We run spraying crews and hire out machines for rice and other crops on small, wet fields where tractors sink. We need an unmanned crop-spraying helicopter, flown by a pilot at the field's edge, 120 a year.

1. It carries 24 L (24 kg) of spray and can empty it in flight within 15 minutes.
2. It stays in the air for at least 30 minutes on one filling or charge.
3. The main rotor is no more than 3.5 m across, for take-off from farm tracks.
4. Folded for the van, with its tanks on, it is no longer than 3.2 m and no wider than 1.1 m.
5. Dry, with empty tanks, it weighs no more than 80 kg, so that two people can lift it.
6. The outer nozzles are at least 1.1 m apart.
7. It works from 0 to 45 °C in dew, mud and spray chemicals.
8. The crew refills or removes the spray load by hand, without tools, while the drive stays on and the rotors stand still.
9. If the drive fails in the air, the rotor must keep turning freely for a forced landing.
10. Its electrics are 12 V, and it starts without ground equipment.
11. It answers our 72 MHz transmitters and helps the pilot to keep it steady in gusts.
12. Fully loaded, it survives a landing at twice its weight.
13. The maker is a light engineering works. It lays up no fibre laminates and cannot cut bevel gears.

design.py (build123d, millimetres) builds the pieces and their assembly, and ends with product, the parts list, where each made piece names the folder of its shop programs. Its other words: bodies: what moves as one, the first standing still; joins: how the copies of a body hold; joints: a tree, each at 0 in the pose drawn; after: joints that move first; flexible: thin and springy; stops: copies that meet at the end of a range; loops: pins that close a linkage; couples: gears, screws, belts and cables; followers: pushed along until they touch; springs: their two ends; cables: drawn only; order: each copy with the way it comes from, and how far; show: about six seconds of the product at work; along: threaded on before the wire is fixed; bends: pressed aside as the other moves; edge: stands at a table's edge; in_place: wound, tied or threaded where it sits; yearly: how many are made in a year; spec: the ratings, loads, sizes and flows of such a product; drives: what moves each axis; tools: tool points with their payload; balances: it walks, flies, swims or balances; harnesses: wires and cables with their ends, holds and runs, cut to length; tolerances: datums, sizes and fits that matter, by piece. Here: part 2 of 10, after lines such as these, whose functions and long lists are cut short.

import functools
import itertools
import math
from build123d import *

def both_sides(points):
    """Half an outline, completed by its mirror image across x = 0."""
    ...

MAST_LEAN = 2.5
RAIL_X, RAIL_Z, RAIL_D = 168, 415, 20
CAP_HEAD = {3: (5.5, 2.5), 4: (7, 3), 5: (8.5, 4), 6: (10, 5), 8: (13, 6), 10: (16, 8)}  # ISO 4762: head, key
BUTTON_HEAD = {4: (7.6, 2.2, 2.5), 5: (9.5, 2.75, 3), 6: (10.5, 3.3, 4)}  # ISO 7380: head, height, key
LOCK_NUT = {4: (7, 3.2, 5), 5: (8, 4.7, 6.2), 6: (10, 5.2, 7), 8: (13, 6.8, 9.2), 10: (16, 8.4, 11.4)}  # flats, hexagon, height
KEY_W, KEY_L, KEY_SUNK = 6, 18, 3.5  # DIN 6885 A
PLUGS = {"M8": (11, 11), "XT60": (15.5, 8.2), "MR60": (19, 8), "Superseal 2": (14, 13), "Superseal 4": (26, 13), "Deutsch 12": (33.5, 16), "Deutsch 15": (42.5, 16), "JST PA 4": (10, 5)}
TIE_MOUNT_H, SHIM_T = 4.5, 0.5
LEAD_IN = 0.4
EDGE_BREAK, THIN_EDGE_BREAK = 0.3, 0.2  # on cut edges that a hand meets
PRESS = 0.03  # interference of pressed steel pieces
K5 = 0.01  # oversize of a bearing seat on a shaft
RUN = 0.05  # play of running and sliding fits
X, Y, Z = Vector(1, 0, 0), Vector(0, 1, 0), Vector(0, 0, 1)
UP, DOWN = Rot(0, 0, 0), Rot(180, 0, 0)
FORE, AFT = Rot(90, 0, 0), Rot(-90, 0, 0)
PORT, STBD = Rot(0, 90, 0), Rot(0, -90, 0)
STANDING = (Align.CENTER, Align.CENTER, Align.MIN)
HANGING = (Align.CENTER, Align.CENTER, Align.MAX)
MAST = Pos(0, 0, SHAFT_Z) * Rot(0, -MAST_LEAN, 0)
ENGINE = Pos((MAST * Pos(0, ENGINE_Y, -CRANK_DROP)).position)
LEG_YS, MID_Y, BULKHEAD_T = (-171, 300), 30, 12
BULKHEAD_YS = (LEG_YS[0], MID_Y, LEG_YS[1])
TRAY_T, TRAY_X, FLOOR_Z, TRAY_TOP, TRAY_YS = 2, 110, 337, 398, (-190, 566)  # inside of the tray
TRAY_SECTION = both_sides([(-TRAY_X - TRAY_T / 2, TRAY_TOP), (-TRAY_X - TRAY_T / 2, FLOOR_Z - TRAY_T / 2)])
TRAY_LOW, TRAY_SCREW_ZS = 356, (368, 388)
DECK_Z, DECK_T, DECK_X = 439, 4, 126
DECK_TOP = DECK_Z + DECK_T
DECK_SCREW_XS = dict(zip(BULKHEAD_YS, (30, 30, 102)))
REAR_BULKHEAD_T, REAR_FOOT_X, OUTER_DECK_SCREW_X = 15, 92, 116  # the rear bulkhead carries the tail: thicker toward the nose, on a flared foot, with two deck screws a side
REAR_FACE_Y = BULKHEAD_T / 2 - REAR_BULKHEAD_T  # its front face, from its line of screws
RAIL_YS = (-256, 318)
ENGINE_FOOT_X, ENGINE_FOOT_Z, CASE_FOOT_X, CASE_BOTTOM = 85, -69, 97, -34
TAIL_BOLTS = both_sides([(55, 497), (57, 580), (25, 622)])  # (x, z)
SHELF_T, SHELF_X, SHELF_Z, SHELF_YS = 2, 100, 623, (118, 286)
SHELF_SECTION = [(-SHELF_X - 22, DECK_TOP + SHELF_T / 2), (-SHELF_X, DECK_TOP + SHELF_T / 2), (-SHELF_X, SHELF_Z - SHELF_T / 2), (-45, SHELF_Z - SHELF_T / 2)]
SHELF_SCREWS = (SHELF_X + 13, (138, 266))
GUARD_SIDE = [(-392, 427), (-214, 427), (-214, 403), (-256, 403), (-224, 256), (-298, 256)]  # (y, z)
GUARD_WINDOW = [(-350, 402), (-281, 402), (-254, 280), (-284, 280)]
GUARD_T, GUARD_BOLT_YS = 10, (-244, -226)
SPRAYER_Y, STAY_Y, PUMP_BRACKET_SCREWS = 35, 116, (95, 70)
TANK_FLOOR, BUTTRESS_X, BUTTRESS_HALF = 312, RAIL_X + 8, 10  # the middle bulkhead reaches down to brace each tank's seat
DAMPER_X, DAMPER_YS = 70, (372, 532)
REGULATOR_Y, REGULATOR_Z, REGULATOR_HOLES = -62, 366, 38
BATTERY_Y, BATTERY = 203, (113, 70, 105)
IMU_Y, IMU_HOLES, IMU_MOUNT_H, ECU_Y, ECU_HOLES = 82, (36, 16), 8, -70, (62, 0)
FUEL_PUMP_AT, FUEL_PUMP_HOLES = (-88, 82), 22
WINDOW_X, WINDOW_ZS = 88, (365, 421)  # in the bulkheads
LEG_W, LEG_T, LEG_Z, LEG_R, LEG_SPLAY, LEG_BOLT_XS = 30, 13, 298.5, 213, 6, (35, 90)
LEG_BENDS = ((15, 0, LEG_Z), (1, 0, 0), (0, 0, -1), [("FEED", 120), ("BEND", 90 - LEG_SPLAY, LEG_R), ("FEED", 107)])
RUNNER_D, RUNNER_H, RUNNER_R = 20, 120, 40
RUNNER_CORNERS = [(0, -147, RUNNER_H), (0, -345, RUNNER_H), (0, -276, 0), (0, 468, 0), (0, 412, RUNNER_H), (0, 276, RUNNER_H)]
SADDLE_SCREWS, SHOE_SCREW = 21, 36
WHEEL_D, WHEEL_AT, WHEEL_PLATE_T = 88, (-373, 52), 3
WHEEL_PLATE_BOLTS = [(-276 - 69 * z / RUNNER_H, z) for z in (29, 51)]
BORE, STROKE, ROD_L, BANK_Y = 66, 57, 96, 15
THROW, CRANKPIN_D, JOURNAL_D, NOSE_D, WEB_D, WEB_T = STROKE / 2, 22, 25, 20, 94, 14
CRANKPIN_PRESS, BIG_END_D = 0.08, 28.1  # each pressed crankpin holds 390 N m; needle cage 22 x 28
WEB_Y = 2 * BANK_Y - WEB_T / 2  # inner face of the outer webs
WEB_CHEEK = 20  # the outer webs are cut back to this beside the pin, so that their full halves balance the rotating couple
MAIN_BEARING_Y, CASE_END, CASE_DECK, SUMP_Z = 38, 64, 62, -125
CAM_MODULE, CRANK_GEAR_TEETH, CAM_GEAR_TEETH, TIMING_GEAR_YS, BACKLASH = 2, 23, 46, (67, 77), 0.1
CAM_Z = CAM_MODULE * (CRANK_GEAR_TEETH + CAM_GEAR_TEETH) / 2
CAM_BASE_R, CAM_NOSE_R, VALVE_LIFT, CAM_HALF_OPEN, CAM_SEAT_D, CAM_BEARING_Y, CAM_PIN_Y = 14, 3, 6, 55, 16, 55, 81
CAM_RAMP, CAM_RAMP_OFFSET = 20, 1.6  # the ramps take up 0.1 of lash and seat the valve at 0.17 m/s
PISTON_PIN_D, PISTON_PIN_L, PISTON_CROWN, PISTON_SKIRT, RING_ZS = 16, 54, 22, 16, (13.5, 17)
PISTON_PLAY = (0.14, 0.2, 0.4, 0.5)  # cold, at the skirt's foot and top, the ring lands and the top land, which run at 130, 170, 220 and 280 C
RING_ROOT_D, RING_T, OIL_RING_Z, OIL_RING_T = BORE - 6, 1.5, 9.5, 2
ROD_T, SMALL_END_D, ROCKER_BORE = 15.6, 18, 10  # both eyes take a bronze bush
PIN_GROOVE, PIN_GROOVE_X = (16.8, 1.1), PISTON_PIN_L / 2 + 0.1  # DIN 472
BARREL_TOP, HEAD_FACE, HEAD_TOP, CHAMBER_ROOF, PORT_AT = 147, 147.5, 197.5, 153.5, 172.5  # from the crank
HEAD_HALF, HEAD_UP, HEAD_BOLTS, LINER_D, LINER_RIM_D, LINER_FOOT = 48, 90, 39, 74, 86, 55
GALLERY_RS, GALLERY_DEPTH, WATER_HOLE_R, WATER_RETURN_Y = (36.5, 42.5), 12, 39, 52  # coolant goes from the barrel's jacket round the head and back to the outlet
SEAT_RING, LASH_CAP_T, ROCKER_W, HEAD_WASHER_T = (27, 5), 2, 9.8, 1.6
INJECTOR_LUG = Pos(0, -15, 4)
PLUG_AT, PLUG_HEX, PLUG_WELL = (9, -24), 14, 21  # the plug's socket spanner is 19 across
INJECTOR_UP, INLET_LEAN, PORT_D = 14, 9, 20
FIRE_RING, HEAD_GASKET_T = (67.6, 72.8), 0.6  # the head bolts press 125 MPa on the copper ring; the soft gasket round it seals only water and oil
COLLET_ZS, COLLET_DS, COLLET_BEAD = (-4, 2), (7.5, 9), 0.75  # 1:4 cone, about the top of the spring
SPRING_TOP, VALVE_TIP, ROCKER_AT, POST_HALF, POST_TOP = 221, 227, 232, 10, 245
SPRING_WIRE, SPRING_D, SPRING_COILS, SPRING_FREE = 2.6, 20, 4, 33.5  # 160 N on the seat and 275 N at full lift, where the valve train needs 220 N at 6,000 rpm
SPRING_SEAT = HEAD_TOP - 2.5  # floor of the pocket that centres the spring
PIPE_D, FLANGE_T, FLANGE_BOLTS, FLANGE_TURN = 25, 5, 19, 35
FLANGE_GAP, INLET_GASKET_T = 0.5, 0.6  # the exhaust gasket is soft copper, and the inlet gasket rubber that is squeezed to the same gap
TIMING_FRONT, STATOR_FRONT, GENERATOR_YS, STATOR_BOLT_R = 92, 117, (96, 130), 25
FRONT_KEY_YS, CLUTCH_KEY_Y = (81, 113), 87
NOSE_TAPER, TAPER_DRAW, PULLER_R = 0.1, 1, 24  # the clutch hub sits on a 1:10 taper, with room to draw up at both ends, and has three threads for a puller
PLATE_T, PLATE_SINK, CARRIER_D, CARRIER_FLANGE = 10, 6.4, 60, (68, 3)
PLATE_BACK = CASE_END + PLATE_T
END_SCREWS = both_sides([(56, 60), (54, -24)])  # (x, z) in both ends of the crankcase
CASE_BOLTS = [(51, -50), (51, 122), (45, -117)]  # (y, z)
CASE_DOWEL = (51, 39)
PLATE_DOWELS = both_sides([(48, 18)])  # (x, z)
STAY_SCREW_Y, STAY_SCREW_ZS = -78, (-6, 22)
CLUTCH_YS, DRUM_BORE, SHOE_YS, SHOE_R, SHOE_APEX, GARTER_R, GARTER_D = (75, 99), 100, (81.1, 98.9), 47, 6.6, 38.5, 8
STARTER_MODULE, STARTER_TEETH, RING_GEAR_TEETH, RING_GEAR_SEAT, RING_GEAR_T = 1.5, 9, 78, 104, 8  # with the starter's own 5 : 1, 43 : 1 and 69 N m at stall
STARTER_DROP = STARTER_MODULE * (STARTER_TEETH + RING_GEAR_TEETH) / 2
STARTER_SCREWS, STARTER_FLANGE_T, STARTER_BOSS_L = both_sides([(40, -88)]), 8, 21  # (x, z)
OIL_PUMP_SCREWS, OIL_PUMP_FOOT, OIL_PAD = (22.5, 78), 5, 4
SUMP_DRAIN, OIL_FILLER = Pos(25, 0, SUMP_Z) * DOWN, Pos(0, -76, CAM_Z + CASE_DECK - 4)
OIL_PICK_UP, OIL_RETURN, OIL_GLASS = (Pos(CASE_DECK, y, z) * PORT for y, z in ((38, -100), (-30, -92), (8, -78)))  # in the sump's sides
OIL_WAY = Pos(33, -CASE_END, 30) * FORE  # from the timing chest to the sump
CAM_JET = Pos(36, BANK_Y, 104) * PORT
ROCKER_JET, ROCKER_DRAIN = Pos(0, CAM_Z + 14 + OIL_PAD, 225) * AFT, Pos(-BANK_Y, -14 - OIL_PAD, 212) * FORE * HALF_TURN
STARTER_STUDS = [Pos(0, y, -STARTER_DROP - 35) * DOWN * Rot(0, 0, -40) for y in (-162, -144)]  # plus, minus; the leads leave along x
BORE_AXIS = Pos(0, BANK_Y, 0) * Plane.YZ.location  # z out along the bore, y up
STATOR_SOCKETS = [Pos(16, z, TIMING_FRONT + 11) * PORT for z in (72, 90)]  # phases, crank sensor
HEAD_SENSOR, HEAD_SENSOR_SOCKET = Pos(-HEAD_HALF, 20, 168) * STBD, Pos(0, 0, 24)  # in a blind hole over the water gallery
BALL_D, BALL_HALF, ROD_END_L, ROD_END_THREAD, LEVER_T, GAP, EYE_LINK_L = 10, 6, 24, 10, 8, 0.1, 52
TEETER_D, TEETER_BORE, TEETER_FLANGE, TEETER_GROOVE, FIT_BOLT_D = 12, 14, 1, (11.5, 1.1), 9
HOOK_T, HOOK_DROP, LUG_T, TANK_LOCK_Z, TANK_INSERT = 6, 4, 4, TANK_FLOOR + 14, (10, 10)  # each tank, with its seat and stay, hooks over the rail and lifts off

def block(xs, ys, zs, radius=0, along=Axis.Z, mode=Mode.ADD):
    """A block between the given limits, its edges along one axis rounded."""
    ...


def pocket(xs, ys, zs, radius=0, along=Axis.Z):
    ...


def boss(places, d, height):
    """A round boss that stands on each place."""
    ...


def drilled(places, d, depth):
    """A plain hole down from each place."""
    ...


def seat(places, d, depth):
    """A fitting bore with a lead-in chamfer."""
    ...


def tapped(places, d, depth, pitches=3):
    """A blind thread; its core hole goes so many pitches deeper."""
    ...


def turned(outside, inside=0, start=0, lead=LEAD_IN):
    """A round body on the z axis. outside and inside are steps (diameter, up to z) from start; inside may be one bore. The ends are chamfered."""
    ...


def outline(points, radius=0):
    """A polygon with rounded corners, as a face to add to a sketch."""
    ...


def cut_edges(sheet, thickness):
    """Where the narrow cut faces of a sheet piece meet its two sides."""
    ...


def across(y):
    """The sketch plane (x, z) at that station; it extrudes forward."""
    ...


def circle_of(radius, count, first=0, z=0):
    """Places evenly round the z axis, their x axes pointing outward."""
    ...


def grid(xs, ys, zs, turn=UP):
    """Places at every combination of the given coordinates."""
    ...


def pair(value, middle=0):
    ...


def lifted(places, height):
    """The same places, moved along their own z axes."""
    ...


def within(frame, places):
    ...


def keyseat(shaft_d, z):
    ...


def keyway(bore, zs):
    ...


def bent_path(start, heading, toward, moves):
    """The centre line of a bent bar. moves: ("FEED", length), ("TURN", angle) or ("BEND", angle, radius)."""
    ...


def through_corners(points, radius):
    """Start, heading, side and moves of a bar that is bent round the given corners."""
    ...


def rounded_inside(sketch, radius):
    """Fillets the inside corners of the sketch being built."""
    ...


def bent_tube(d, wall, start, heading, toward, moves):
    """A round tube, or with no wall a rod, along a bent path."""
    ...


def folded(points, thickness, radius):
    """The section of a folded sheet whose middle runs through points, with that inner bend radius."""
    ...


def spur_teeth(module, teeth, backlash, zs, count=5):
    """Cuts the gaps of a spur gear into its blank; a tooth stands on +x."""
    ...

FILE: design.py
def sockets(mouths, kind, depth=14):
    """The shrouds of a bought unit's keyed sockets, behind their mouths."""
    width, height = PLUGS[kind]
    for grow, mode, deep in ((1, Mode.ADD, depth), (0.2, Mode.SUBTRACT, 1.5)):
        with BuildSketch(*mouths, mode=Mode.PRIVATE) as mouth:
            Circle(width / 2 + grow) if kind == "M8" else RectangleRounded(width + 2 * grow, height + 2 * grow, grow)
        for face, place in zip(mouth.sketch.faces(), mouths):
            extrude(face, deep, dir=-Plane(place).z_dir, mode=mode)


def terminal_studs(places, height):
    """M5 studs for ring terminals, on posts that reach up to the places."""
    boss(lifted(places, -height), 13, height)
    boss(places, 5, 9)


def hexagon(flats, zs, mode=Mode.ADD):
    corners = [(place.position.X, place.position.Y, zs[0]) for place in circle_of(flats / math.sqrt(3), 6)]
    extrude(Face(Wire.make_polygon(corners)), zs[1] - zs[0], dir=Z, mode=mode)


# ---------------------------------------------------------------- standard parts


def make_cap_screw(d, length):
    head, key = CAP_HEAD[d]
    with BuildPart() as screw:
        turned([(d, 0), (head, d)], start=-length, lead=0)
        hexagon(key, (d / 2, d), Mode.SUBTRACT)
    return screw.part


def make_button_screw(d, length):
    head, height, key = BUTTON_HEAD[d]
    with BuildPart() as screw:
        turned([(d, 0), (head, 0.4)], start=-length, lead=0)
        with Locations((0, 0, 0.4)):
            Cone(head / 2, key * 0.7, height - 0.4, align=STANDING)
        hexagon(key, (height / 2, height), Mode.SUBTRACT)
    return screw.part


def make_tapping_screw(d, length):
    with BuildPart() as screw:
        tip, head = 0.8 * d - length, 0.95 * d
        revolve(Plane.XZ * outline([(0, -length), (0.1 * d, -length), (d / 2, tip), (d / 2, 0), (head, 0), (head, 0.48 * d), (0.62 * d, 0.83 * d), (0, 0.83 * d)]), Axis.Z)
        hexagon(0.7 * d, (0.4 * d, d), Mode.SUBTRACT)
    return screw.part


def make_shoulder_screw(d, shoulder, thread, length):
    with BuildPart() as screw:
        turned([(thread, -shoulder), (d, 0), (d + 4, 3.5)], start=-shoulder - length, lead=0)
        hexagon(CAP_HEAD[thread][1], (1, 3.5), Mode.SUBTRACT)
    return screw.part


def make_fit_bolt(length, thread):
    """DIN 609 M8: its ground shank lies in both shear planes."""
    with BuildPart() as bolt:
        turned([(8, thread - length), (FIT_BOLT_D, 1)], start=-length)
        hexagon(13, (0, 5.3))
    return bolt.part


def make_lock_nut(d):
    flats, body, height = LOCK_NUT[d]
    with BuildPart() as nut:
        hexagon(flats, (0, body))
        boss(UP, flats - 1, height)
        Hole(d / 2)
    return nut.part


def make_ring(bore, d, length, lead=0):
    """Pins, bushes, spacers, washers, seals and straight tubes."""
    with BuildPart() as ring:
        turned([(d, length)], bore, lead=lead)
    return ring.part


def race_d(bore, d):
    return bore + 0.32 * (d - bore)


def make_inner_ring(bore, d, width):
    return make_ring(bore, race_d(bore, d), width)


def make_outer_ring(bore, d, width):
    return make_ring(race_d(bore, d) + 0.1, d, width)


def make_clinch_nut():
    with BuildPart() as nut:
        turned([(6.4, 0), (8.7, 2)], 5, -0.9, 0)
    return nut.part


def make_stud(d, length):
    with BuildPart() as stud:
        turned([(d, 0)], start=-length)
    return stud.part


def make_split_ring(bore, d, thickness, gap):
    """E-clips, circlips and piston rings."""
    with BuildPart() as ring:
        turned([(d, thickness)], bore, lead=0)
        pocket(pair(gap / 2), (0, d), (0, thickness))
    return ring.part


def make_screw_plug(d):
    with BuildPart() as plug:
        turned([(d, 0), (d + 4, 4)], start=-7, lead=0)
        hexagon(d / 2, (0.5, 4), Mode.SUBTRACT)
    return plug.part


def make_breather(d):
    with BuildPart() as breather:
        turned([(d, 8), (d + 4, 14)], start=-6)
        hexagon(d + 3, (0, 4))
    return breather.part


def make_tie_mount():
    with BuildPart() as mount:
        block(pair(5), pair(6), (0, 1.2), 1.5)
        block(pair(4), pair(2), (0, TIE_MOUNT_H))
        pocket(pair(2.5), pair(2), (1.2, TIE_MOUNT_H - 1.2))
    return mount.part


def make_key():
    with BuildPart() as key:
        with BuildSketch():
            SlotOverall(KEY_L, KEY_W)
        extrude(amount=KEY_W)
    return key.part


# ---------------------------------------------------------------- frame


def tray_screws(ys, x=TRAY_X + TRAY_T):
    return grid(x, ys, TRAY_SCREW_ZS, PORT) + grid(-x, ys, TRAY_SCREW_ZS, STBD)


def leg_bolts(ys, z=LEG_Z - LEG_T / 2):
    return grid([s * x for s in (1, -1) for x in LEG_BOLT_XS], ys, z, DOWN)


def deck_screws():
    return [place for y, x in DECK_SCREW_XS.items() for place in grid(pair(x), y, DECK_TOP)]


def outer_deck_screws(y=LEG_YS[1], z=DECK_TOP):
    return grid(pair(OUTER_DECK_SCREW_X), y, z)


def rail_screws(ys):
    return grid(pair(RAIL_X), ys, RAIL_Z + RAIL_D)


def shelf_screws(z=DECK_TOP + SHELF_T):
    return grid(pair(SHELF_SCREWS[0]), SHELF_SCREWS[1], z)


def pump_bracket_screws(z):
    return grid(pair(PUMP_BRACKET_SCREWS[0]), pair(PUMP_BRACKET_SCREWS[1], SPRAYER_Y), z, DOWN)


def regulator_screws(x):
    return grid(x, pair(REGULATOR_HOLES, REGULATOR_Y), REGULATOR_Z, PORT)


def unit_feet(holes, y, z):
    return grid(pair(holes[0]), sorted(set(pair(holes[1], y))), z)


def unit_screws(z):
    """The feet of the engine controller and the fuel pump on the deck."""
    return unit_feet(ECU_HOLES, ECU_Y, z) + grid(pair(FUEL_PUMP_HOLES, FUEL_PUMP_AT[0]), FUEL_PUMP_AT[1], z)


def deck_threads():
    return shelf_screws(DECK_TOP) + unit_screws(DECK_TOP) + unit_feet(IMU_HOLES, IMU_Y, DECK_TOP)


def make_frame_tray():
    with BuildPart() as tray:
        with BuildSketch(across(TRAY_YS[1])):
            add(folded(TRAY_SECTION, TRAY_T, TRAY_T))
        extrude(amount=TRAY_YS[1] - TRAY_YS[0])
        with BuildSketch(Plane.YZ):
            add(outline([(325, TRAY_TOP), (365, TRAY_LOW), (600, TRAY_LOW), (600, TRAY_TOP)]))
        extrude(amount=150, both=True, mode=Mode.SUBTRACT)
        drilled(grid(0, (-70, 165, 452), FLOOR_Z), 110, TRAY_T)  # drain and hand holes
        chamfer(cut_edges(tray, TRAY_T), EDGE_BREAK)
        drilled(tray_screws(BULKHEAD_YS) + regulator_screws(TRAY_X + TRAY_T), 5.5, TRAY_T)
        drilled(leg_bolts(LEG_YS, FLOOR_Z - TRAY_T), 6.6, TRAY_T)
        drilled(pump_bracket_screws(FLOOR_Z - TRAY_T), 6.4, TRAY_T)  # for M5 clinch nuts
        drilled(grid(pair(DAMPER_X), DAMPER_YS, FLOOR_Z), 4.5, TRAY_T)
    return tray.part


def bulkhead_plate(y, top, thickness=BULKHEAD_T):
    """The part that the three bulkheads share; top is the outline above the deck, from left to right."""
    x, eye, rim = TRAY_X - 0.1, RAIL_D, RAIL_D / 2 + 2 * thickness / 3
    under = [(a, TANK_FLOOR) for a in pair(BUTTRESS_HALF, BUTTRESS_X)] if y == MID_Y else [(RAIL_X + rim, RAIL_Z - rim)]
    side = [(x, FLOOR_Z), (x, TRAY_TOP + 4), (RAIL_X - eye - 8, TRAY_TOP + 4), (RAIL_X - eye + 6, RAIL_Z - rim), *under, (RAIL_X + rim, RAIL_Z + eye),
            (RAIL_X - eye, RAIL_Z + eye), (DECK_X + 4, DECK_Z)]
    with BuildSketch(across(BULKHEAD_T / 2), mode=Mode.PRIVATE) as plate:
        add(outline([*side, *top, *((-a, b) for a, b in side[::-1])], 4))
        with Locations((0, sum(WINDOW_ZS) / 2)):
            RectangleRounded(2 * WINDOW_X, WINDOW_ZS[1] - WINDOW_ZS[0], 16, mode=Mode.SUBTRACT)
        with Locations((RAIL_X, RAIL_Z), (-RAIL_X, RAIL_Z)):
            Circle(RAIL_D / 2 + 0.15, mode=Mode.SUBTRACT)
    extrude(plate.sketch, thickness)
    tapped(tray_screws(0, x) + grid(pair(DECK_SCREW_XS[y]), 0, DECK_Z), 5, 12)
    drilled(rail_screws(0), 5, RAIL_D * 0.7)
    if y in LEG_YS:
        tapped(leg_bolts(0, FLOOR_Z), 6, 16)


def engine_feet(y):
    return grid(pair(ENGINE_FOOT_X, ENGINE.position.X), y, ENGINE.position.Z + ENGINE_FOOT_Z, AFT)


def make_front_bulkhead():
    horn = [(ENGINE_FOOT_X + 24, DECK_Z), (ENGINE_FOOT_X + 11, 480), (ENGINE_FOOT_X - 11, 480), (ENGINE_FOOT_X - 24, DECK_Z)]
    with BuildPart() as bulkhead:
        bulkhead_plate(LEG_YS[0], [(x + ENGINE.position.X, z) for x, z in both_sides(horn)])
        drilled(engine_feet(BULKHEAD_T / 2), 9, BULKHEAD_T)
    return bulkhead.part


def case_feet(y, z=CASE_BOTTOM):
    return within(MAST, grid(pair(CASE_FOOT_X), y, z))


def buttress_screws(y=BULKHEAD_T / 2):
    return grid((BUTTRESS_X, -BUTTRESS_X), y, TANK_LOCK_Z, AFT)


def make_middle_bulkhead():
    def pad(x):
        at = (MAST * Pos(x, 0, CASE_BOTTOM)).position
        return at.X, at.Z

    outer, inner = CASE_FOOT_X + 12, CASE_FOOT_X - 12
    with BuildPart() as bulkhead:
        bulkhead_plate(MID_Y, [(112, DECK_Z), pad(outer), pad(inner), (58, DECK_Z), (-58, DECK_Z), pad(-inner), pad(-outer), (-112, DECK_Z)])
        tapped(case_feet(0), 6, 23)
        drilled(buttress_screws(), 6, BULKHEAD_T)
        drilled(tray_screws(0, BUTTRESS_X + BUTTRESS_HALF), 7, 40)  # for the driver
    return bulkhead.part


def tail_bolts(y):
    return [Pos(x, y, z) * FORE for x, z in TAIL_BOLTS]


def make_rear_bulkhead():
    with BuildPart() as bulkhead:
        bulkhead_plate(LEG_YS[1], both_sides([(REAR_FOOT_X, DECK_Z), (76, 474), (76, 596), (36, 644)]), REAR_BULKHEAD_T)
        pocket(pair(42), pair(REAR_BULKHEAD_T), (470, 606), 24, Axis.Y)
        tapped(outer_deck_screws(0, DECK_Z), 5, 12)
        drilled(tail_bolts(REAR_FACE_Y), 6.6, REAR_BULKHEAD_T)
    return bulkhead.part


def make_deck():
    with BuildPart() as deck:
        block(pair(DECK_X), (LEG_YS[0] - 17, LEG_YS[1] + 17), (DECK_Z, DECK_TOP), 6)
        for side, y in itertools.product((1, -1), BULKHEAD_YS[:2]):
            pocket((side * 51, side * 119), pair(BULKHEAD_T / 2 + 0.5, y), (DECK_Z, DECK_TOP), 1)
        pocket(pair(REAR_FOOT_X + 3), (LEG_YS[1] + REAR_FACE_Y - 2, LEG_YS[1] + 30), (DECK_Z, DECK_TOP), 1)
        for y in pair(BATTERY[1] / 2 + 2.5, BATTERY_Y):
            pocket(pair(14), pair(2.5, y), (DECK_Z, DECK_TOP), 1)
        for ys in ((-152, -118), (-22, 12), (118, 152), (252, 280)):
            pocket(pair(72), ys, (DECK_Z, DECK_TOP), 12)
        drilled(deck_screws() + outer_deck_screws(), 5.5, DECK_T)
        drilled(deck_threads(), 4, DECK_T)
    return deck.part


def rail_bolts():
    return grid(RAIL_D / 2, 0, (*GUARD_BOLT_YS, *pair(STAY_Y, SPRAYER_Y)), PORT)


def make_side_rail():
    with BuildPart() as rail:
        turned([(RAIL_D, RAIL_YS[1])], RAIL_D - 4, RAIL_YS[0], lead=0)
        drilled(rail_bolts(), 5.5, RAIL_D)
    return rail.part


def make_tube_plug():
    with BuildPart() as plug:
        turned([(RAIL_D - 4 + 2 * PRESS, 0), (RAIL_D, 2)], [(RAIL_D - 8, 0), (0, 2)], -8)
    return plug.part


def make_fuel_tank_bracket():
    with BuildPart() as shelf:
        with BuildSketch(across(SHELF_YS[1])):
            add(folded(SHELF_SECTION, SHELF_T, SHELF_T))
        extrude(amount=SHELF_YS[1] - SHELF_YS[0])
        pocket(pair(SHELF_X + 5), (SHELF_YS[0] + 26, SHELF_YS[1] - 26), (DECK_TOP + 24, SHELF_Z - 26), 20, Axis.X)
        drilled(shelf_screws(), 4.5, SHELF_T)
    return shelf.part


def guard_bolts(side, beyond):
    return grid(side * (RAIL_X + RAIL_D / 2 + beyond), GUARD_BOLT_YS, RAIL_Z, PORT if side > 0 else STBD)


def make_muffler_guard():
    with BuildPart() as guard:
        with BuildSketch(Plane.YZ):
            add(outline(GUARD_SIDE, 8))
            add(outline(GUARD_WINDOW, 8), mode=Mode.SUBTRACT)
        extrude(amount=GUARD_T / 2, both=True)
        fillet(guard.edges().filter_by(Plane.YZ), 2.5)
        drilled(grid(GUARD_T / 2, GUARD_BOLT_YS, RAIL_Z, PORT), 5.5, GUARD_T)
    return guard.part


# ---------------------------------------------------------------- landing gear


def runner_frame(side):
    """On the middle of the runner's lower tube, its z axis up along the legs."""
    foot, splay = bent_path(*LEG_BENDS) @ 1, math.radians(LEG_SPLAY)
    x = foot.X + (LEG_T + RUNNER_D) / 2 / math.cos(splay) - (RUNNER_D / 2 - foot.Z) * math.tan(splay)
    return Pos(side * x, 0, RUNNER_D / 2) * Rot(0, -side * LEG_SPLAY, 0)


def on_legs(side, places):
    """The same places at both legs of a runner, with their x axes outward."""
    return [Pos(0, y, 0) * Rot(0, 0, 90 - 90 * side) * place for y in LEG_YS for place in places]


def saddle_screws(x=-3):
    return grid(x, 0, (SHOE_SCREW, *pair(SADDLE_SCREWS, RUNNER_H)), PORT)


def leg_threads():
    return within(runner_frame(1), saddle_screws(-RUNNER_D / 2) + grid(-RUNNER_D / 2, 0, 0, PORT))


def make_leg():
    with BuildPart() as leg:
        with BuildSketch(Plane(LEG_BENDS[0], Y, X)):
            Rectangle(LEG_W, LEG_T)
        sweep(path=bent_path(*LEG_BENDS))
        drilled(grid(LEG_BOLT_XS, 0, LEG_Z + LEG_T / 2), 6.6, LEG_T)
        drilled(leg_threads(), 5, LEG_T + 5)
    return leg.part


def leg_beam_holes():
    return grid(0, LEG_W / 2, [s * x for s in (1, -1) for x in LEG_BOLT_XS], AFT)


def make_leg_beam():
    with BuildPart() as beam:
        block(pair(LEG_W / 2), pair(LEG_W / 2), pair(TRAY_X))
        pocket(pair(LEG_W / 2 - 3), pair(LEG_W / 2 - 3), pair(TRAY_X))
        drilled(leg_beam_holes(), 6.6, LEG_W)
    return beam.part


def wheel_bolts(x, turn=PORT, spots=WHEEL_PLATE_BOLTS + [WHEEL_AT]):
    return [Pos(x, y, z) * turn for y, z in spots]


def runner_holes():
    return wheel_bolts(RUNNER_D / 2, spots=WHEEL_PLATE_BOLTS) + grid(RUNNER_D / 2, LEG_YS, 0, PORT)


def make_runner():
    with BuildPart() as runner:
        add(bent_tube(RUNNER_D, 2, *through_corners(RUNNER_CORNERS, RUNNER_R)))
        drilled(runner_holes(), 5.5, RUNNER_D)
    return runner.part


def make_runner_saddle():
    r = RUNNER_D / 2
    half = [(0.5 - r, 28), (-3, 28), (-3, 13.5), (7, 13.5), (14, 6)]
    with BuildPart() as saddle:
        with BuildSketch(across(12)):
            add(outline([*half, *((x, -z) for x, z in half[::-1])], 2.6))
            with Locations((-r, 0)):
                SlotCenterToCenter(RUNNER_D, RUNNER_D, mode=Mode.SUBTRACT)
        extrude(amount=24)
        drilled(grid(-3, 0, pair(SADDLE_SCREWS), PORT), 5.5, 7)
    return saddle.part


def make_runner_shoe():
    r = RUNNER_D / 2
    with BuildPart() as shoe:
        with BuildSketch(across(12)):
            add(outline([(-r, 46), (-3, 46), (-3, 26), (14, 9), (14, -7), (-r, -7)], 3))
            with Locations((-r, -r)):
                RectangleRounded(2 * RUNNER_D, 2 * RUNNER_D, r, mode=Mode.SUBTRACT)
        extrude(amount=24)
        drilled([Pos(-3, 0, SHOE_SCREW) * PORT, Pos(14, 0, 0) * PORT], 5.5, 7)
    return shoe.part


def make_wheel_plate():
    with BuildPart() as plate:
        with BuildSketch(Plane.YZ):
            add(outline([(WHEEL_AT[0] - 30, WHEEL_AT[1] + 3), (-272, 8), (-302, 76)], 8))
            with Locations(*WHEEL_PLATE_BOLTS, WHEEL_AT):
                Circle(2.75, mode=Mode.SUBTRACT)
            with Locations((-322, 52), (-346, 51)):
                Circle(7, mode=Mode.SUBTRACT)
        extrude(amount=WHEEL_PLATE_T)
    return plate.part


def make_wheel():
    with BuildPart() as wheel:
        Cylinder(WHEEL_D / 2, RUNNER_D - 1)
        fillet(wheel.edges().filter_by(GeomType.CIRCLE), 5)
        with BuildSketch():
            with PolarLocations(0, 6):
                add(outline([(9, 0), (33, -14), (33, 14)], 3))
            Circle(5.15)
        extrude(amount=RUNNER_D, both=True, mode=Mode.SUBTRACT)
    return wheel.part


# ---------------------------------------------------------------- engine


def end_screws(y, spots=END_SCREWS):
    return [Pos(x, y, z) * (AFT if y > 0 else FORE) for x, z in spots]


def case_bolts():
    return [Pos(CASE_DECK, -y, z) * PORT for y, z in CASE_BOLTS]


def head_bolts(z):
    return grid(pair(HEAD_BOLTS), pair(HEAD_BOLTS), z)


def crankcase_casting(stock=0):
    with BuildPart() as case:
        with BuildSketch(across(CASE_END + stock)):
            add(outline([(-20, SUMP_Z), (CASE_DECK + stock, SUMP_Z), (CASE_DECK + stock, CAM_Z + CASE_DECK), (-20, CAM_Z + CASE_DECK)]))
        extrude(amount=2 * (CASE_END + stock))
        pocket((-30, -stock), pair(80), pair(150))
        drilled(Pos(0, MAIN_BEARING_Y, 0) * AFT, WEB_D + 12, 2 * MAIN_BEARING_Y)
        pocket((-20, 30), pair(CAM_BEARING_Y - 3), (46, 114), 6, Axis.X)
        pocket((-20, 30), pair(MAIN_BEARING_Y), (-70, 60), 6, Axis.X)
        pocket((-20, CASE_DECK - 6), pair(CASE_END - 6), (SUMP_Z + 16, -59), 8, Axis.X)  # sump
        for side in (1, -1):
            block((31, CASE_DECK - 3), (side * (CASE_END - STARTER_BOSS_L), side * (CASE_END - 3)), pair(7, STARTER_SCREWS[0][1]), 3, Axis.X)
        pocket((36, 80), pair(42), (92, 150), 8, Axis.X)
    return case.part


def make_crankcase_half():
    with BuildPart() as case:
        add(crankcase_casting())
        drilled(Pos(0, CASE_END, 0) * AFT, CARRIER_D, 2 * CASE_END)
        drilled([Pos(0, CASE_END, 0) * AFT, Pos(0, -CASE_END, 0) * FORE], *CARRIER_FLANGE)
        drilled(Pos(0, CASE_END, CAM_Z) * AFT, 23, 2 * CASE_END)
        drilled([Pos(0, CASE_END, CAM_Z) * AFT, Pos(0, -CASE_END, CAM_Z) * FORE], 28, CASE_END - CAM_BEARING_Y)  # 6001 bearings
        seat(BORE_AXIS * Pos(0, 0, CASE_DECK), LINER_D, CASE_DECK - LINER_FOOT + 0.5)
        drilled(BORE_AXIS * Pos(0, 0, CASE_DECK), BORE + 3, 22)
        drilled(within(BORE_AXIS, grid(pair(BANK_Y), CAM_Z, CASE_DECK)), 12, 34)
        tapped(within(BORE_AXIS, head_bolts(CASE_DECK)), 8, 17)
        drilled(case_bolts(), 6.6, CASE_DECK)
        tapped([Pos(0, y, z) * STBD for y, z in CASE_BOLTS], 6, 15)
        drilled(grid(0, pair(CASE_DOWEL[0]), CASE_DOWEL[1], STBD), 6, 8.5)
        for y in pair(CASE_END):
            tapped(end_screws(y, END_SCREWS[:2] + STARTER_SCREWS[:1]), 6, 14)
            drilled(end_screws(y, PLATE_DOWELS[:1]), 6, 8.5)
        drilled(OIL_WAY, 10, CASE_END - MAIN_BEARING_Y)
        drilled([OIL_PICK_UP, OIL_RETURN], 10, 6)  # M10 x 1
        drilled(OIL_GLASS, 16, 6)  # M16 x 1.5
        drilled(CAM_JET, 8, 6)  # M8 x 1
        drilled(SUMP_DRAIN, 8, 16)
    return case.part


def make_centre_web():
    with BuildPart() as web:
        turned([(WEB_D, WEB_T / 2)], start=-WEB_T / 2)
        drilled(grid(pair(THROW), 0, WEB_T / 2), CRANKPIN_D, WEB_T)
    return web.part


def taper_d(z):
    """The diameter of the crank's rear nose, and of the clutch hub's bore."""
    return NOSE_D + (CLUTCH_YS[1] - z) * NOSE_TAPER


def crank_half(side, nose):
    """The part that both halves share; nose is the steps (diameter, up to z) from the main bearing outward."""
    turned([(WEB_D, WEB_Y + WEB_T), (32, MAIN_BEARING_Y), *nose], start=WEB_Y)
    seat(Pos(side * THROW, 0, WEB_Y) * DOWN, CRANKPIN_D, WEB_T)
    for flank in (1, -1):
        pocket((0, side * WEB_D), (flank * WEB_CHEEK, flank * WEB_D), (WEB_Y, WEB_Y + WEB_T), 11)


def make_front_crank_half():
    end = GENERATOR_YS[1] - 0.5
    with BuildPart() as half:
        crank_half(-1, [(JOURNAL_D + K5, TIMING_GEAR_YS[0]), (NOSE_D - PRESS, end)])
        tapped(Pos(0, 0, end), 8, 16)
        for z in FRONT_KEY_YS:
            keyseat(NOSE_D, z)
    return half.part


def make_rear_crank_half():
    root, end = CLUTCH_YS[0] - TAPER_DRAW, CLUTCH_YS[1] - TAPER_DRAW
    flank = [(taper_d(z) / 2, z) for z in (root, end - LEAD_IN)]
    with BuildPart() as half:
        crank_half(1, [(JOURNAL_D + K5, root)])
        revolve(Plane.XZ * outline([(0, root), *flank, (flank[1][0] - LEAD_IN, end), (0, end)]), Axis.Z)
        tapped(Pos(0, 0, end), 8, 16)
        keyseat(taper_d(CLUTCH_KEY_Y), CLUTCH_KEY_Y)
    return half.part


def rod_oil_holes():
    """Two in the big end and one in the crown of the small end."""
    return [Pos(0, 20, 0) * AFT, Pos(0, -20, 0) * FORE, Pos(ROD_L + 13, 0, 0) * PORT]


def make_connecting_rod():
    with BuildPart() as rod:
        with BuildSketch(mode=Mode.PRIVATE) as plan:
            Circle(20)
            add(outline([(0, -11), (ROD_L, -7), (ROD_L, 7), (0, 11)]))
            with Locations((ROD_L, 0)):
                Circle(13)
        extrude(rounded_inside(plan, 12), ROD_T / 2, both=True)
        for side in (1, -1):
            pocket((26, ROD_L - 18), pair(4.5), (side * 2, side * 8), 4.2)
        drilled(Pos(0, 0, 8), BIG_END_D, 16)
        drilled(Pos(ROD_L, 0, 8), SMALL_END_D, 16)
        drilled(rod_oil_holes(), 3, 8)
    return rod.part


def make_oiled_bush(bore, d, length):
    """A wrapped bush with an oil hole toward +x."""
    with BuildPart() as bush:
        turned([(d + PRESS, length)], bore, lead=0.2)
        drilled(Pos(d, 0, length / 2) * PORT, 3, d)
    return bush.part


def pin_grooves():
    return [Pos(PIN_GROOVE_X, 0, 0) * PORT, Pos(-PIN_GROOVE_X, 0, 0) * STBD]


def piston_drains():
    """From the floor of the oil ring's groove to the inside."""
    z = OIL_RING_Z + OIL_RING_T / 2
    return grid(pair(3), RING_ROOT_D / 2, z, AFT) + grid(pair(3), -RING_ROOT_D / 2, z, FORE)

def make_piston():
    foot, waist, land, top = ((BORE - play) / 2 for play in PISTON_PLAY)
    root, hollow = RING_ROOT_D / 2, (BORE - 7) / 2
    grooves = zip((OIL_RING_Z, *RING_ZS), (OIL_RING_T, RING_T, RING_T), (waist, land, land), (land, land, top))
    belt = [corner for z, width, under, over in grooves for corner in ((under, z), (root, z), (root, z + width), (over, z + width))]
    skirt = [(0, -11), (hollow, -11), (hollow, -PISTON_SKIRT), (foot - LEAD_IN, -PISTON_SKIRT), (foot, LEAD_IN - PISTON_SKIRT)]
    crown = [(top, PISTON_CROWN - LEAD_IN), (top - LEAD_IN, PISTON_CROWN), (0, PISTON_CROWN)]
    with BuildPart() as piston:
        revolve(Plane.XZ * outline([*skirt, *belt, *crown]), Axis.Z)
        pocket(pair(9), pair(25), (-PISTON_SKIRT, 14), 6)
        drilled(Pos(BORE / 2, 0, 0) * PORT, PISTON_PIN_D, BORE)
        drilled(lifted(pin_grooves(), PIN_GROOVE[1]), *PIN_GROOVE)
        drilled(piston_drains(), 1.6, 7)
    return piston.part


def water_holes():
    return circle_of(WATER_HOLE_R, 8, z=BARREL_TOP)


def make_cylinder_liner():
    with BuildPart() as liner:
        turned([(LINER_D - RUN, CASE_DECK + 1), (LINER_D + 3 * PRESS, BARREL_TOP - 6), (LINER_RIM_D - RUN, BARREL_TOP)], BORE, LINER_FOOT, 0.8)
        drilled(water_holes(), 3.5, 6)
    return liner.part


def head_outline():
    return outline(both_sides([(HEAD_HALF, -HEAD_HALF), (HEAD_HALF, HEAD_HALF), (31, HEAD_HALF), (31, HEAD_UP)]), 8)


def barrel_casting(stock=0):
    with BuildPart() as barrel:
        with BuildSketch(mode=Mode.PRIVATE) as plan:
            Circle(HEAD_HALF - 1)
            for turn in (45, -45):
                SlotCenterToCenter(2 * math.sqrt(2) * HEAD_BOLTS, 17, turn)
            add(outline(both_sides([(24, 0), (24, CAM_Z + 12)]), 8))
            add(outline(both_sides([(13, -HEAD_HALF - 5), (13, 0)]), 2))
        extrude(Pos(0, 0, CASE_DECK - stock) * rounded_inside(plan, 2), BARREL_TOP - CASE_DECK + 2 * stock)
        drilled(Pos(0, 0, BARREL_TOP + stock), LINER_D - 2 * stock, 100)
    return barrel.part


def water_ports():
    return [Pos(0, -HEAD_HALF - 5, 96) * FORE, Pos(0, CAM_Z + 12, 122) * AFT]


def make_cylinder_barrel():
    with BuildPart() as barrel:
        add(barrel_casting())
        drilled(Pos(0, 0, BARREL_TOP), LINER_RIM_D, 6)
        drilled(Pos(0, 0, BARREL_TOP), LINER_RIM_D - 4, 60)  # water jacket
        with Locations((0, 0, BARREL_TOP - 60)):
            Cone(LINER_D / 2, LINER_D / 2 + LEAD_IN, LEAD_IN, align=HANGING, mode=Mode.SUBTRACT)  # leads the liner into its press seat
        drilled(Pos(0, WATER_RETURN_Y, BARREL_TOP), 9, 25)
        drilled(head_bolts(BARREL_TOP), 9, 90)
        drilled(grid(pair(BANK_Y), CAM_Z, BARREL_TOP), 13, 90)
        for port, depth in zip(water_ports(), (14, 35)):
            drilled(port, 12, 8)
            drilled(port, 10.5, depth)
    return barrel.part


def make_head_gasket():
    with BuildPart() as gasket:
        extrude(head_outline(), HEAD_GASKET_T)
        drilled(head_bolts(1) + grid(pair(BANK_Y), CAM_Z, 1) + [Pos(0, WATER_RETURN_Y, 1)], 9, 1)
        with BuildSketch():
            Circle(WATER_HOLE_R + 2)
            with PolarLocations(WATER_HOLE_R, 3, 22.5):  # tongues that centre the fire ring
                Rectangle(8, 3, mode=Mode.SUBTRACT)
            Circle(FIRE_RING[1] / 2 + GAP)
        extrude(amount=1, mode=Mode.SUBTRACT)
    return gasket.part


def head_casting(stock=0):
    with BuildPart() as head:
        extrude(Pos(0, 0, HEAD_FACE - stock) * head_outline(), HEAD_TOP - HEAD_FACE + 2 * stock)
        block(pair(POST_HALF + stock), pair(17 + stock, CAM_Z / 2), (HEAD_TOP, POST_TOP + stock), 3)
    return head.part


def inlet_port():
    return Pos(0, CAM_Z, PORT_AT) * Rot(0, 0, INLET_LEAN) * Pos(0, (HEAD_UP - CAM_Z) / math.cos(math.radians(INLET_LEAN)), 0) * AFT


def inlet_face():
    return Pos(inlet_port().position) * AFT * Rot(0, 0, FLANGE_TURN)


def exhaust_face():
    return Pos(-BANK_Y, -HEAD_HALF, PORT_AT) * FORE * Rot(0, 0, FLANGE_TURN)


def flange_screws(face, z=FLANGE_GAP + FLANGE_T):
    return within(face, grid(pair(FLANGE_BOLTS), 0, z))


def rocker_pivots(x=POST_HALF):
    return [Pos(x, CAM_Z / 2, ROCKER_AT) * PORT, Pos(-x, CAM_Z / 2, ROCKER_AT) * STBD]


def rocker_cover_screws(z):
    return grid(0, pair(10.5, CAM_Z / 2), z)


def injector_place():
    return Pos(HEAD_HALF, INJECTOR_UP, PORT_AT) * PORT


def make_cylinder_head():
    with BuildPart() as head:
        add(head_casting())
        drilled(Pos(0, 0, HEAD_FACE) * DOWN, BORE - 4, CHAMBER_ROOF - HEAD_FACE)
        drilled(grid(pair(BANK_Y), 0, CHAMBER_ROOF, DOWN), 22, 30)
        drilled(grid(pair(BANK_Y), 0, CHAMBER_ROOF, DOWN), *SEAT_RING)
        with BuildSketch(Plane.XY.offset(HEAD_FACE)):  # water gallery
            Circle(GALLERY_RS[1])
            SlotCenterPoint((0, WATER_HOLE_R), (0, WATER_RETURN_Y), 9)
            Circle(GALLERY_RS[0], mode=Mode.SUBTRACT)
        extrude(amount=GALLERY_DEPTH, mode=Mode.SUBTRACT)
        drilled(grid(pair(BANK_Y), 0, HEAD_TOP), 9.5, 20)
        drilled(grid(pair(BANK_Y), 0, HEAD_TOP), SPRING_D + 0.6, HEAD_TOP - SPRING_SEAT)
        drilled(grid(pair(BANK_Y), CAM_Z, HEAD_TOP), 7, 50)
        drilled(head_bolts(HEAD_TOP), 9, 50)
        drilled(Pos(*PLUG_AT, HEAD_TOP), PLUG_WELL, HEAD_TOP - PORT_AT)
        drilled(Pos(*PLUG_AT, HEAD_TOP), 10, 50)  # spark plug thread M10 x 1
        drilled(exhaust_face(), PORT_D, HEAD_HALF)
        drilled(inlet_port() * Pos(0, 0, 3), PORT_D, HEAD_UP + 2)
        with Locations(inlet_port() * Pos(0, 0, 1 - HEAD_UP)):
            Cone(0, PORT_D / 2, 0.3 * PORT_D, align=HANGING, mode=Mode.SUBTRACT)  # the drill's point
        drilled(injector_place(), 11, 36)
        tapped(HEAD_SENSOR, 8, 14)
        tapped(flange_screws(inlet_face(), 0) + flange_screws(exhaust_face(), 0) + rocker_cover_screws(POST_TOP) + [injector_place() * INJECTOR_LUG * Pos(0, 0, -4)], 5, 10)
        drilled(rocker_pivots()[0], 8, 2 * POST_HALF)
    return head.part


def rocker_cover_casting(stock=0):
    with BuildPart() as cover:
        block(pair(31), (-14, CAM_Z + 14), (HEAD_TOP - stock, POST_TOP + 4), 10)
        fillet(cover.edges().group_by(Axis.Z)[-1], 6)
        for x, y, z in (ROCKER_JET.position, ROCKER_DRAIN.position):
            block(pair(8, x), (y, CAM_Z / 2), (HEAD_TOP - stock, z + 9), 1)
        pocket(pair(28), (-11, CAM_Z + 11), (HEAD_TOP - 5, POST_TOP + 0.3), 7)
    return cover.part


def make_rocker_cover():
    with BuildPart() as cover:
        add(rocker_cover_casting())
        drilled(rocker_cover_screws(POST_TOP + 4), 5.5, 5)
        drilled(ROCKER_JET, 8, OIL_PAD + 3)  # M8 x 1
        drilled(ROCKER_DRAIN, 10, OIL_PAD + 3)  # M10 x 1
    return cover.part


def make_rocker():
    pad = ROCKER_AT - VALVE_TIP
    with BuildPart() as rocker:
        with BuildSketch(mode=Mode.PRIVATE) as side:
            Circle(8)
            Rectangle(7, CAM_Z)
            with Locations((0, CAM_Z / 2), (0, -CAM_Z / 2)):
                Circle(pad)
        extrude(rounded_inside(side, 5), ROCKER_W)
        drilled(Pos(0, 0, 10), ROCKER_BORE, 10)
        drilled(Pos(8, 0, ROCKER_W / 2) * PORT, 2, 5)  # oil hole
    return rocker.part


def make_rocker_shaft():
    half = POST_HALF + ROCKER_W + 0.2
    with BuildPart() as shaft:
        turned([(7.98, -half - 0.75), (6, -half), (7.98, half), (12, half + 3)], start=-half - 3)
    return shaft.part


def make_lash_cap():
    with BuildPart() as cap:
        turned([(9, LASH_CAP_T)], [(6 - PRESS, 0), (0, LASH_CAP_T)], -4, 0.2)
    return cap.part


def make_valve_seat():
    with BuildPart() as ring:
        turned([(SEAT_RING[0] + 3 * PRESS, SEAT_RING[1])], 22, lead=0)
        Cone(12.5, 11, 1.5, align=STANDING, mode=Mode.SUBTRACT)
    return ring.part


def collet_bead(z, mode):
    with Locations((0, 0, z)):
        Torus(2 + COLLET_BEAD, COLLET_BEAD, mode=mode)


def make_valve():
    stem = 2.48
    section = [(0, CHAMBER_ROOF - 1.5), (12.5, CHAMBER_ROOF - 1.5), (12.5, CHAMBER_ROOF), (10.5, CHAMBER_ROOF + 2), (stem, CHAMBER_ROOF + 5), (stem, VALVE_TIP), (0, VALVE_TIP)]
    with BuildPart() as valve:
        revolve(Plane.XZ * outline(section), Axis.Z)
        collet_bead(SPRING_TOP, Mode.SUBTRACT)
    return valve.part


def collet_cone(mode):
    with Locations((0, 0, COLLET_ZS[0])):
        Cone(COLLET_DS[0] / 2, COLLET_DS[1] / 2, COLLET_ZS[1] - COLLET_ZS[0], align=STANDING, mode=mode)


def make_valve_collet():
    with BuildPart() as collet:
        collet_cone(Mode.ADD)
        Hole(2.5)
        collet_bead(0, Mode.ADD)
        pocket(pair(6), (-6, 0.3), pair(6))
    return collet.part


def make_valve_spring():
    return make_ring(SPRING_D - 2 * SPRING_WIRE, SPRING_D, SPRING_TOP - SPRING_SEAT)


def make_spring_retainer():
    with BuildPart() as retainer:
        turned([(SPRING_D - 2 * SPRING_WIRE - 0.4, 0), (SPRING_D, COLLET_ZS[1])], start=COLLET_ZS[0])
        collet_cone(Mode.SUBTRACT)
    return retainer.part


def make_tappet():
    with BuildPart() as tappet:
        turned([(28, 4), (12 - RUN, 56)])
        drilled(Pos(0, 0, 56), 6 - PRESS, 10)
    return tappet.part


def make_camshaft():
    with BuildPart() as shaft:
        turned([(12 + K5, -CAM_BEARING_Y), (CAM_SEAT_D + PRESS, CAM_BEARING_Y), (12 + K5, CAM_PIN_Y + 5)], start=-CAM_BEARING_Y - 8)
        drilled(Pos(6, 0, CAM_PIN_Y) * PORT, 4, 12)
        pocket(pair(7), pair(2), (-CAM_BEARING_Y - 8, -CAM_BEARING_Y - 4))  # drives the oil pump
    return shaft.part


def make_cam_lobe():
    """A cam of arcs for a flat tappet: heel, ramp, flank and nose."""
    opens, ramps = (X.rotate(Axis.Z, angle) for angle in (CAM_HALF_OPEN, CAM_HALF_OPEN + CAM_RAMP))
    ramp_at, nose_at = ramps * -CAM_RAMP_OFFSET, X * (CAM_BASE_R + VALVE_LIFT - CAM_NOSE_R)
    ramp_r = CAM_BASE_R - ramp_at.dot(opens)
    reach, drop = nose_at - ramp_at, ramp_r - CAM_NOSE_R
    back = (reach.length ** 2 - drop ** 2) / (2 * (drop - reach.dot(opens)))
    heel, low, high = ramp_at + ramps * ramp_r, ramp_at + opens * ramp_r, nose_at + (reach + opens * back).normalized() * CAM_NOSE_R
    with BuildPart() as lobe:
        with BuildSketch():
            with BuildLine():
                RadiusArc(high, low, -back - ramp_r)
                RadiusArc(low, heel, -ramp_r)
                mirror(about=Plane.XZ)
                ThreePointArc(heel, (-heel.length, 0), (heel.X, -heel.Y))
                ThreePointArc((high.X, -high.Y), (CAM_BASE_R + VALVE_LIFT, 0), high)
            make_face()
        extrude(amount=5, both=True)
        seat(Pos(0, 0, 5), CAM_SEAT_D, 10)
    return lobe.part


def make_crank_gear():
    with BuildPart() as gear:
        turned([(CAM_MODULE * (CRANK_GEAR_TEETH + 2), TIMING_GEAR_YS[1]), (30, GENERATOR_YS[0])], NOSE_D, TIMING_GEAR_YS[0])
        spur_teeth(CAM_MODULE, CRANK_GEAR_TEETH, BACKLASH, TIMING_GEAR_YS)
        keyway(NOSE_D, (TIMING_GEAR_YS[0], GENERATOR_YS[0]))
    return gear.part


def make_cam_gear():
    with BuildPart() as gear:
        turned([(17, TIMING_GEAR_YS[0]), (CAM_MODULE * (CAM_GEAR_TEETH + 2), TIMING_GEAR_YS[1]), (20, CAM_PIN_Y + 5)], 12, CAM_BEARING_Y + 8)
        spur_teeth(CAM_MODULE, CAM_GEAR_TEETH, BACKLASH, TIMING_GEAR_YS)
        drilled(Pos(10, 0, CAM_PIN_Y) * PORT, 4, 20)
    return gear.part


def make_seal_carrier():
    with BuildPart() as carrier:
        inside = [(52 - PRESS, MAIN_BEARING_Y + 15), (44, MAIN_BEARING_Y + 17), (35, CASE_END + 2)]  # NJ205 bearing, lip seal 25 x 35
        turned([(CARRIER_D + PRESS, CASE_END - CARRIER_FLANGE[1]), (CARRIER_FLANGE[0] - 0.4, CASE_END), (44, CASE_END + 2)], inside, MAIN_BEARING_Y)  # the case bolts nip it
    return carrier.part


def timing_cover_casting(stock=0):
    with BuildPart() as cover:
        block(pair(CASE_DECK), (-TIMING_FRONT - stock, -CASE_END + stock), (-38, CAM_Z + CASE_DECK - 4), 12, Axis.Y)
        with BuildSketch(mode=Mode.PRIVATE) as room:
            Circle(29)
            with Locations((0, CAM_Z + 1)):
                RectangleRounded(102, 104, 30)
        extrude(across(-CASE_END + stock) * rounded_inside(room, 5), TIMING_FRONT - 5 - CASE_END + stock, mode=Mode.SUBTRACT)
    return cover.part


def radiator_stay_screws(x):
    return grid(x, STAY_SCREW_Y, STAY_SCREW_ZS, PORT) + grid(-x, STAY_SCREW_Y, STAY_SCREW_ZS, STBD)


def make_timing_cover():
    with BuildPart() as cover:
        add(timing_cover_casting())
        seat(Pos(0, -TIMING_FRONT, 0) * FORE, 40, 5)  # lip seal 30 x 40
        drilled(end_screws(-TIMING_FRONT), 6.6, 30)
        drilled(within(FORE, circle_of(STATOR_BOLT_R, 3, 90, TIMING_FRONT)), 5, 5)
        tapped(radiator_stay_screws(CASE_DECK), 5, 11)
        drilled(OIL_FILLER, 12, 5)
    return cover.part


def make_generator_stator():
    with BuildPart() as stator:
        turned([(62, STATOR_FRONT)], 41, TIMING_FRONT)
        with Locations(circle_of(38, 12, z=(TIMING_FRONT + STATOR_FRONT) / 2 + 2)):
            Box(19, 13, 20)
        block(pair(9), (28, 98), (TIMING_FRONT, TIMING_FRONT + 2.5))
        block((-9, 3), (62, 98), (TIMING_FRONT, TIMING_FRONT + 22), 2)
        sockets(STATOR_SOCKETS[:1], "MR60")
        sockets(STATOR_SOCKETS[1:], "M8")
        drilled(circle_of(STATOR_BOLT_R, 3, 90, STATOR_FRONT), 5.5, 30)
    return stator.part


def make_generator_rotor():
    with BuildPart() as rotor:
        turned([(RING_GEAR_SEAT, GENERATOR_YS[0] + RING_GEAR_T), (112, GENERATOR_YS[1])], [(97, GENERATOR_YS[1] - 4), (NOSE_D, GENERATOR_YS[1])], GENERATOR_YS[0])
        turned([(34, GENERATOR_YS[1] - 2)], NOSE_D, GENERATOR_YS[0], lead=0)
        keyway(NOSE_D, GENERATOR_YS)
        drilled(circle_of(34, 6, z=GENERATOR_YS[1]), 16, 4)
    return rotor.part


def make_starter_ring_gear():
    with BuildPart() as gear:
        turned([(STARTER_MODULE * (RING_GEAR_TEETH + 2), RING_GEAR_T)], RING_GEAR_SEAT - 3 * PRESS)  # shrunk on the generator's rotor
        spur_teeth(STARTER_MODULE, RING_GEAR_TEETH, 2 * BACKLASH, (0, RING_GEAR_T), 3)
    return gear.part


def starter_axis(y):
    return Pos(0, y, -STARTER_DROP) * FORE


def make_starter_motor():
    nose = -GENERATOR_YS[1] - 4
    with BuildPart() as starter:
        block(pair(48), (-CASE_END - STARTER_FLANGE_T, -CASE_END), (-112, -50), 10, Axis.Y)
        block(pair(22), (nose, -CASE_END), (-94, -50), 10, Axis.Y)
        pocket(pair(30), (nose, -82), (-STARTER_DROP - 10, 0))
        boss(starter_axis(nose), 58, 76)
        boss(starter_axis(nose - 76), 22, 5)
        terminal_studs(STARTER_STUDS, 10)
        drilled(starter_axis(nose - 8), 8 + RUN, 68)
        drilled(end_screws(-CASE_END - STARTER_FLANGE_T, STARTER_SCREWS), 6.6, STARTER_FLANGE_T)
    return starter.part


def make_starter_pinion():
    """At rest behind the ring gear; it is thrown forward into mesh while the motor runs."""
    zs = (GENERATOR_YS[0] - 2 - RING_GEAR_T, GENERATOR_YS[0] - 2)
    with BuildPart() as pinion:
        turned([(8, zs[0]), (STARTER_MODULE * (STARTER_TEETH + 2), zs[1]), (8, GENERATOR_YS[1] + 12)], start=74)
        spur_teeth(STARTER_MODULE, STARTER_TEETH, BACKLASH, zs, 3)
    return pinion.part


def oil_pump_screws(y):
    return grid(pair(OIL_PUMP_SCREWS[0]), y, OIL_PUMP_SCREWS[1], AFT)


def oil_pump_barbs(side):
    """The outlets to the cam jet and the rocker jet of that side."""
    return grid(side * 32, (PLATE_BACK + 8, PLATE_BACK + 17), 90, PORT if side > 0 else STBD)


def oil_pump_inlet():
    return Pos(32, PLATE_BACK + 14, 67) * PORT


def make_oil_pump():
    with BuildPart() as pump:
        block(pair(16), (PLATE_BACK, PLATE_BACK + 22), (58, 98), 4, Axis.Y)
        block(pair(28), (PLATE_BACK, PLATE_BACK + OIL_PUMP_FOOT), pair(6, OIL_PUMP_SCREWS[1]), 5, Axis.Y)
        boss(Pos(0, PLATE_BACK + 22, 84) * AFT, 38, 26)  # filter
        barbs([oil_pump_inlet()])
        barbs(oil_pump_barbs(1) + oil_pump_barbs(-1), 5.5)
        drilled(Pos(0, PLATE_BACK, CAM_Z) * FORE, 8 + RUN, 18)
        drilled(oil_pump_screws(PLATE_BACK + OIL_PUMP_FOOT), 5.5, OIL_PUMP_FOOT)
    return pump.part


def make_oil_pump_shaft():
    with BuildPart() as shaft:
        turned([(8, -CAM_BEARING_Y - 4.3)], start=-PLATE_BACK - 17.8)
        for side in (1, -1):
            pocket(pair(5), (side * (2 - RUN / 2), side * 5), (-CAM_BEARING_Y - 8.5, 0))
    return shaft.part


def union_barb():
    return Pos(0, 0, 20)


def make_hose_union(thread, d, bore):
    """A straight union; with a fine bore it is an oil jet."""
    with BuildPart() as union:
        turned([(thread, 0), (d, union_barb().position.Z)], start=-6)
        hexagon(thread + 3, (0, 5))
        Hole(bore / 2)
    return union.part


def oil_elbow_barb():
    return Pos(22, 0, 10) * PORT


def make_oil_elbow():
    with BuildPart() as elbow:
        turned([(10, 0), (12, 16)], start=-6)
        hexagon(13, (0, 4))
        drilled(Pos(0, 0, -6) * DOWN, 6, 19)
        barbs([oil_elbow_barb()], depth=2)
    return elbow.part


def make_oil_sight_glass():
    with BuildPart() as glass:
        turned([(16, 0)], start=-6)
        hexagon(21, (0, 5))
        drilled(Pos(0, 0, 5), 13, 1.5)
    return glass.part


def bell_places(spots, y):
    """Places round the clutch, which lean with the transmission; y is from the middle of the crank."""
    return [Rot(0, -MAST_LEAN, 0) * Pos(x, y, z) * AFT for x, z in spots]


def plate_feet():
    return grid(pair(ENGINE_FOOT_X), PLATE_BACK, ENGINE_FOOT_Z, AFT)
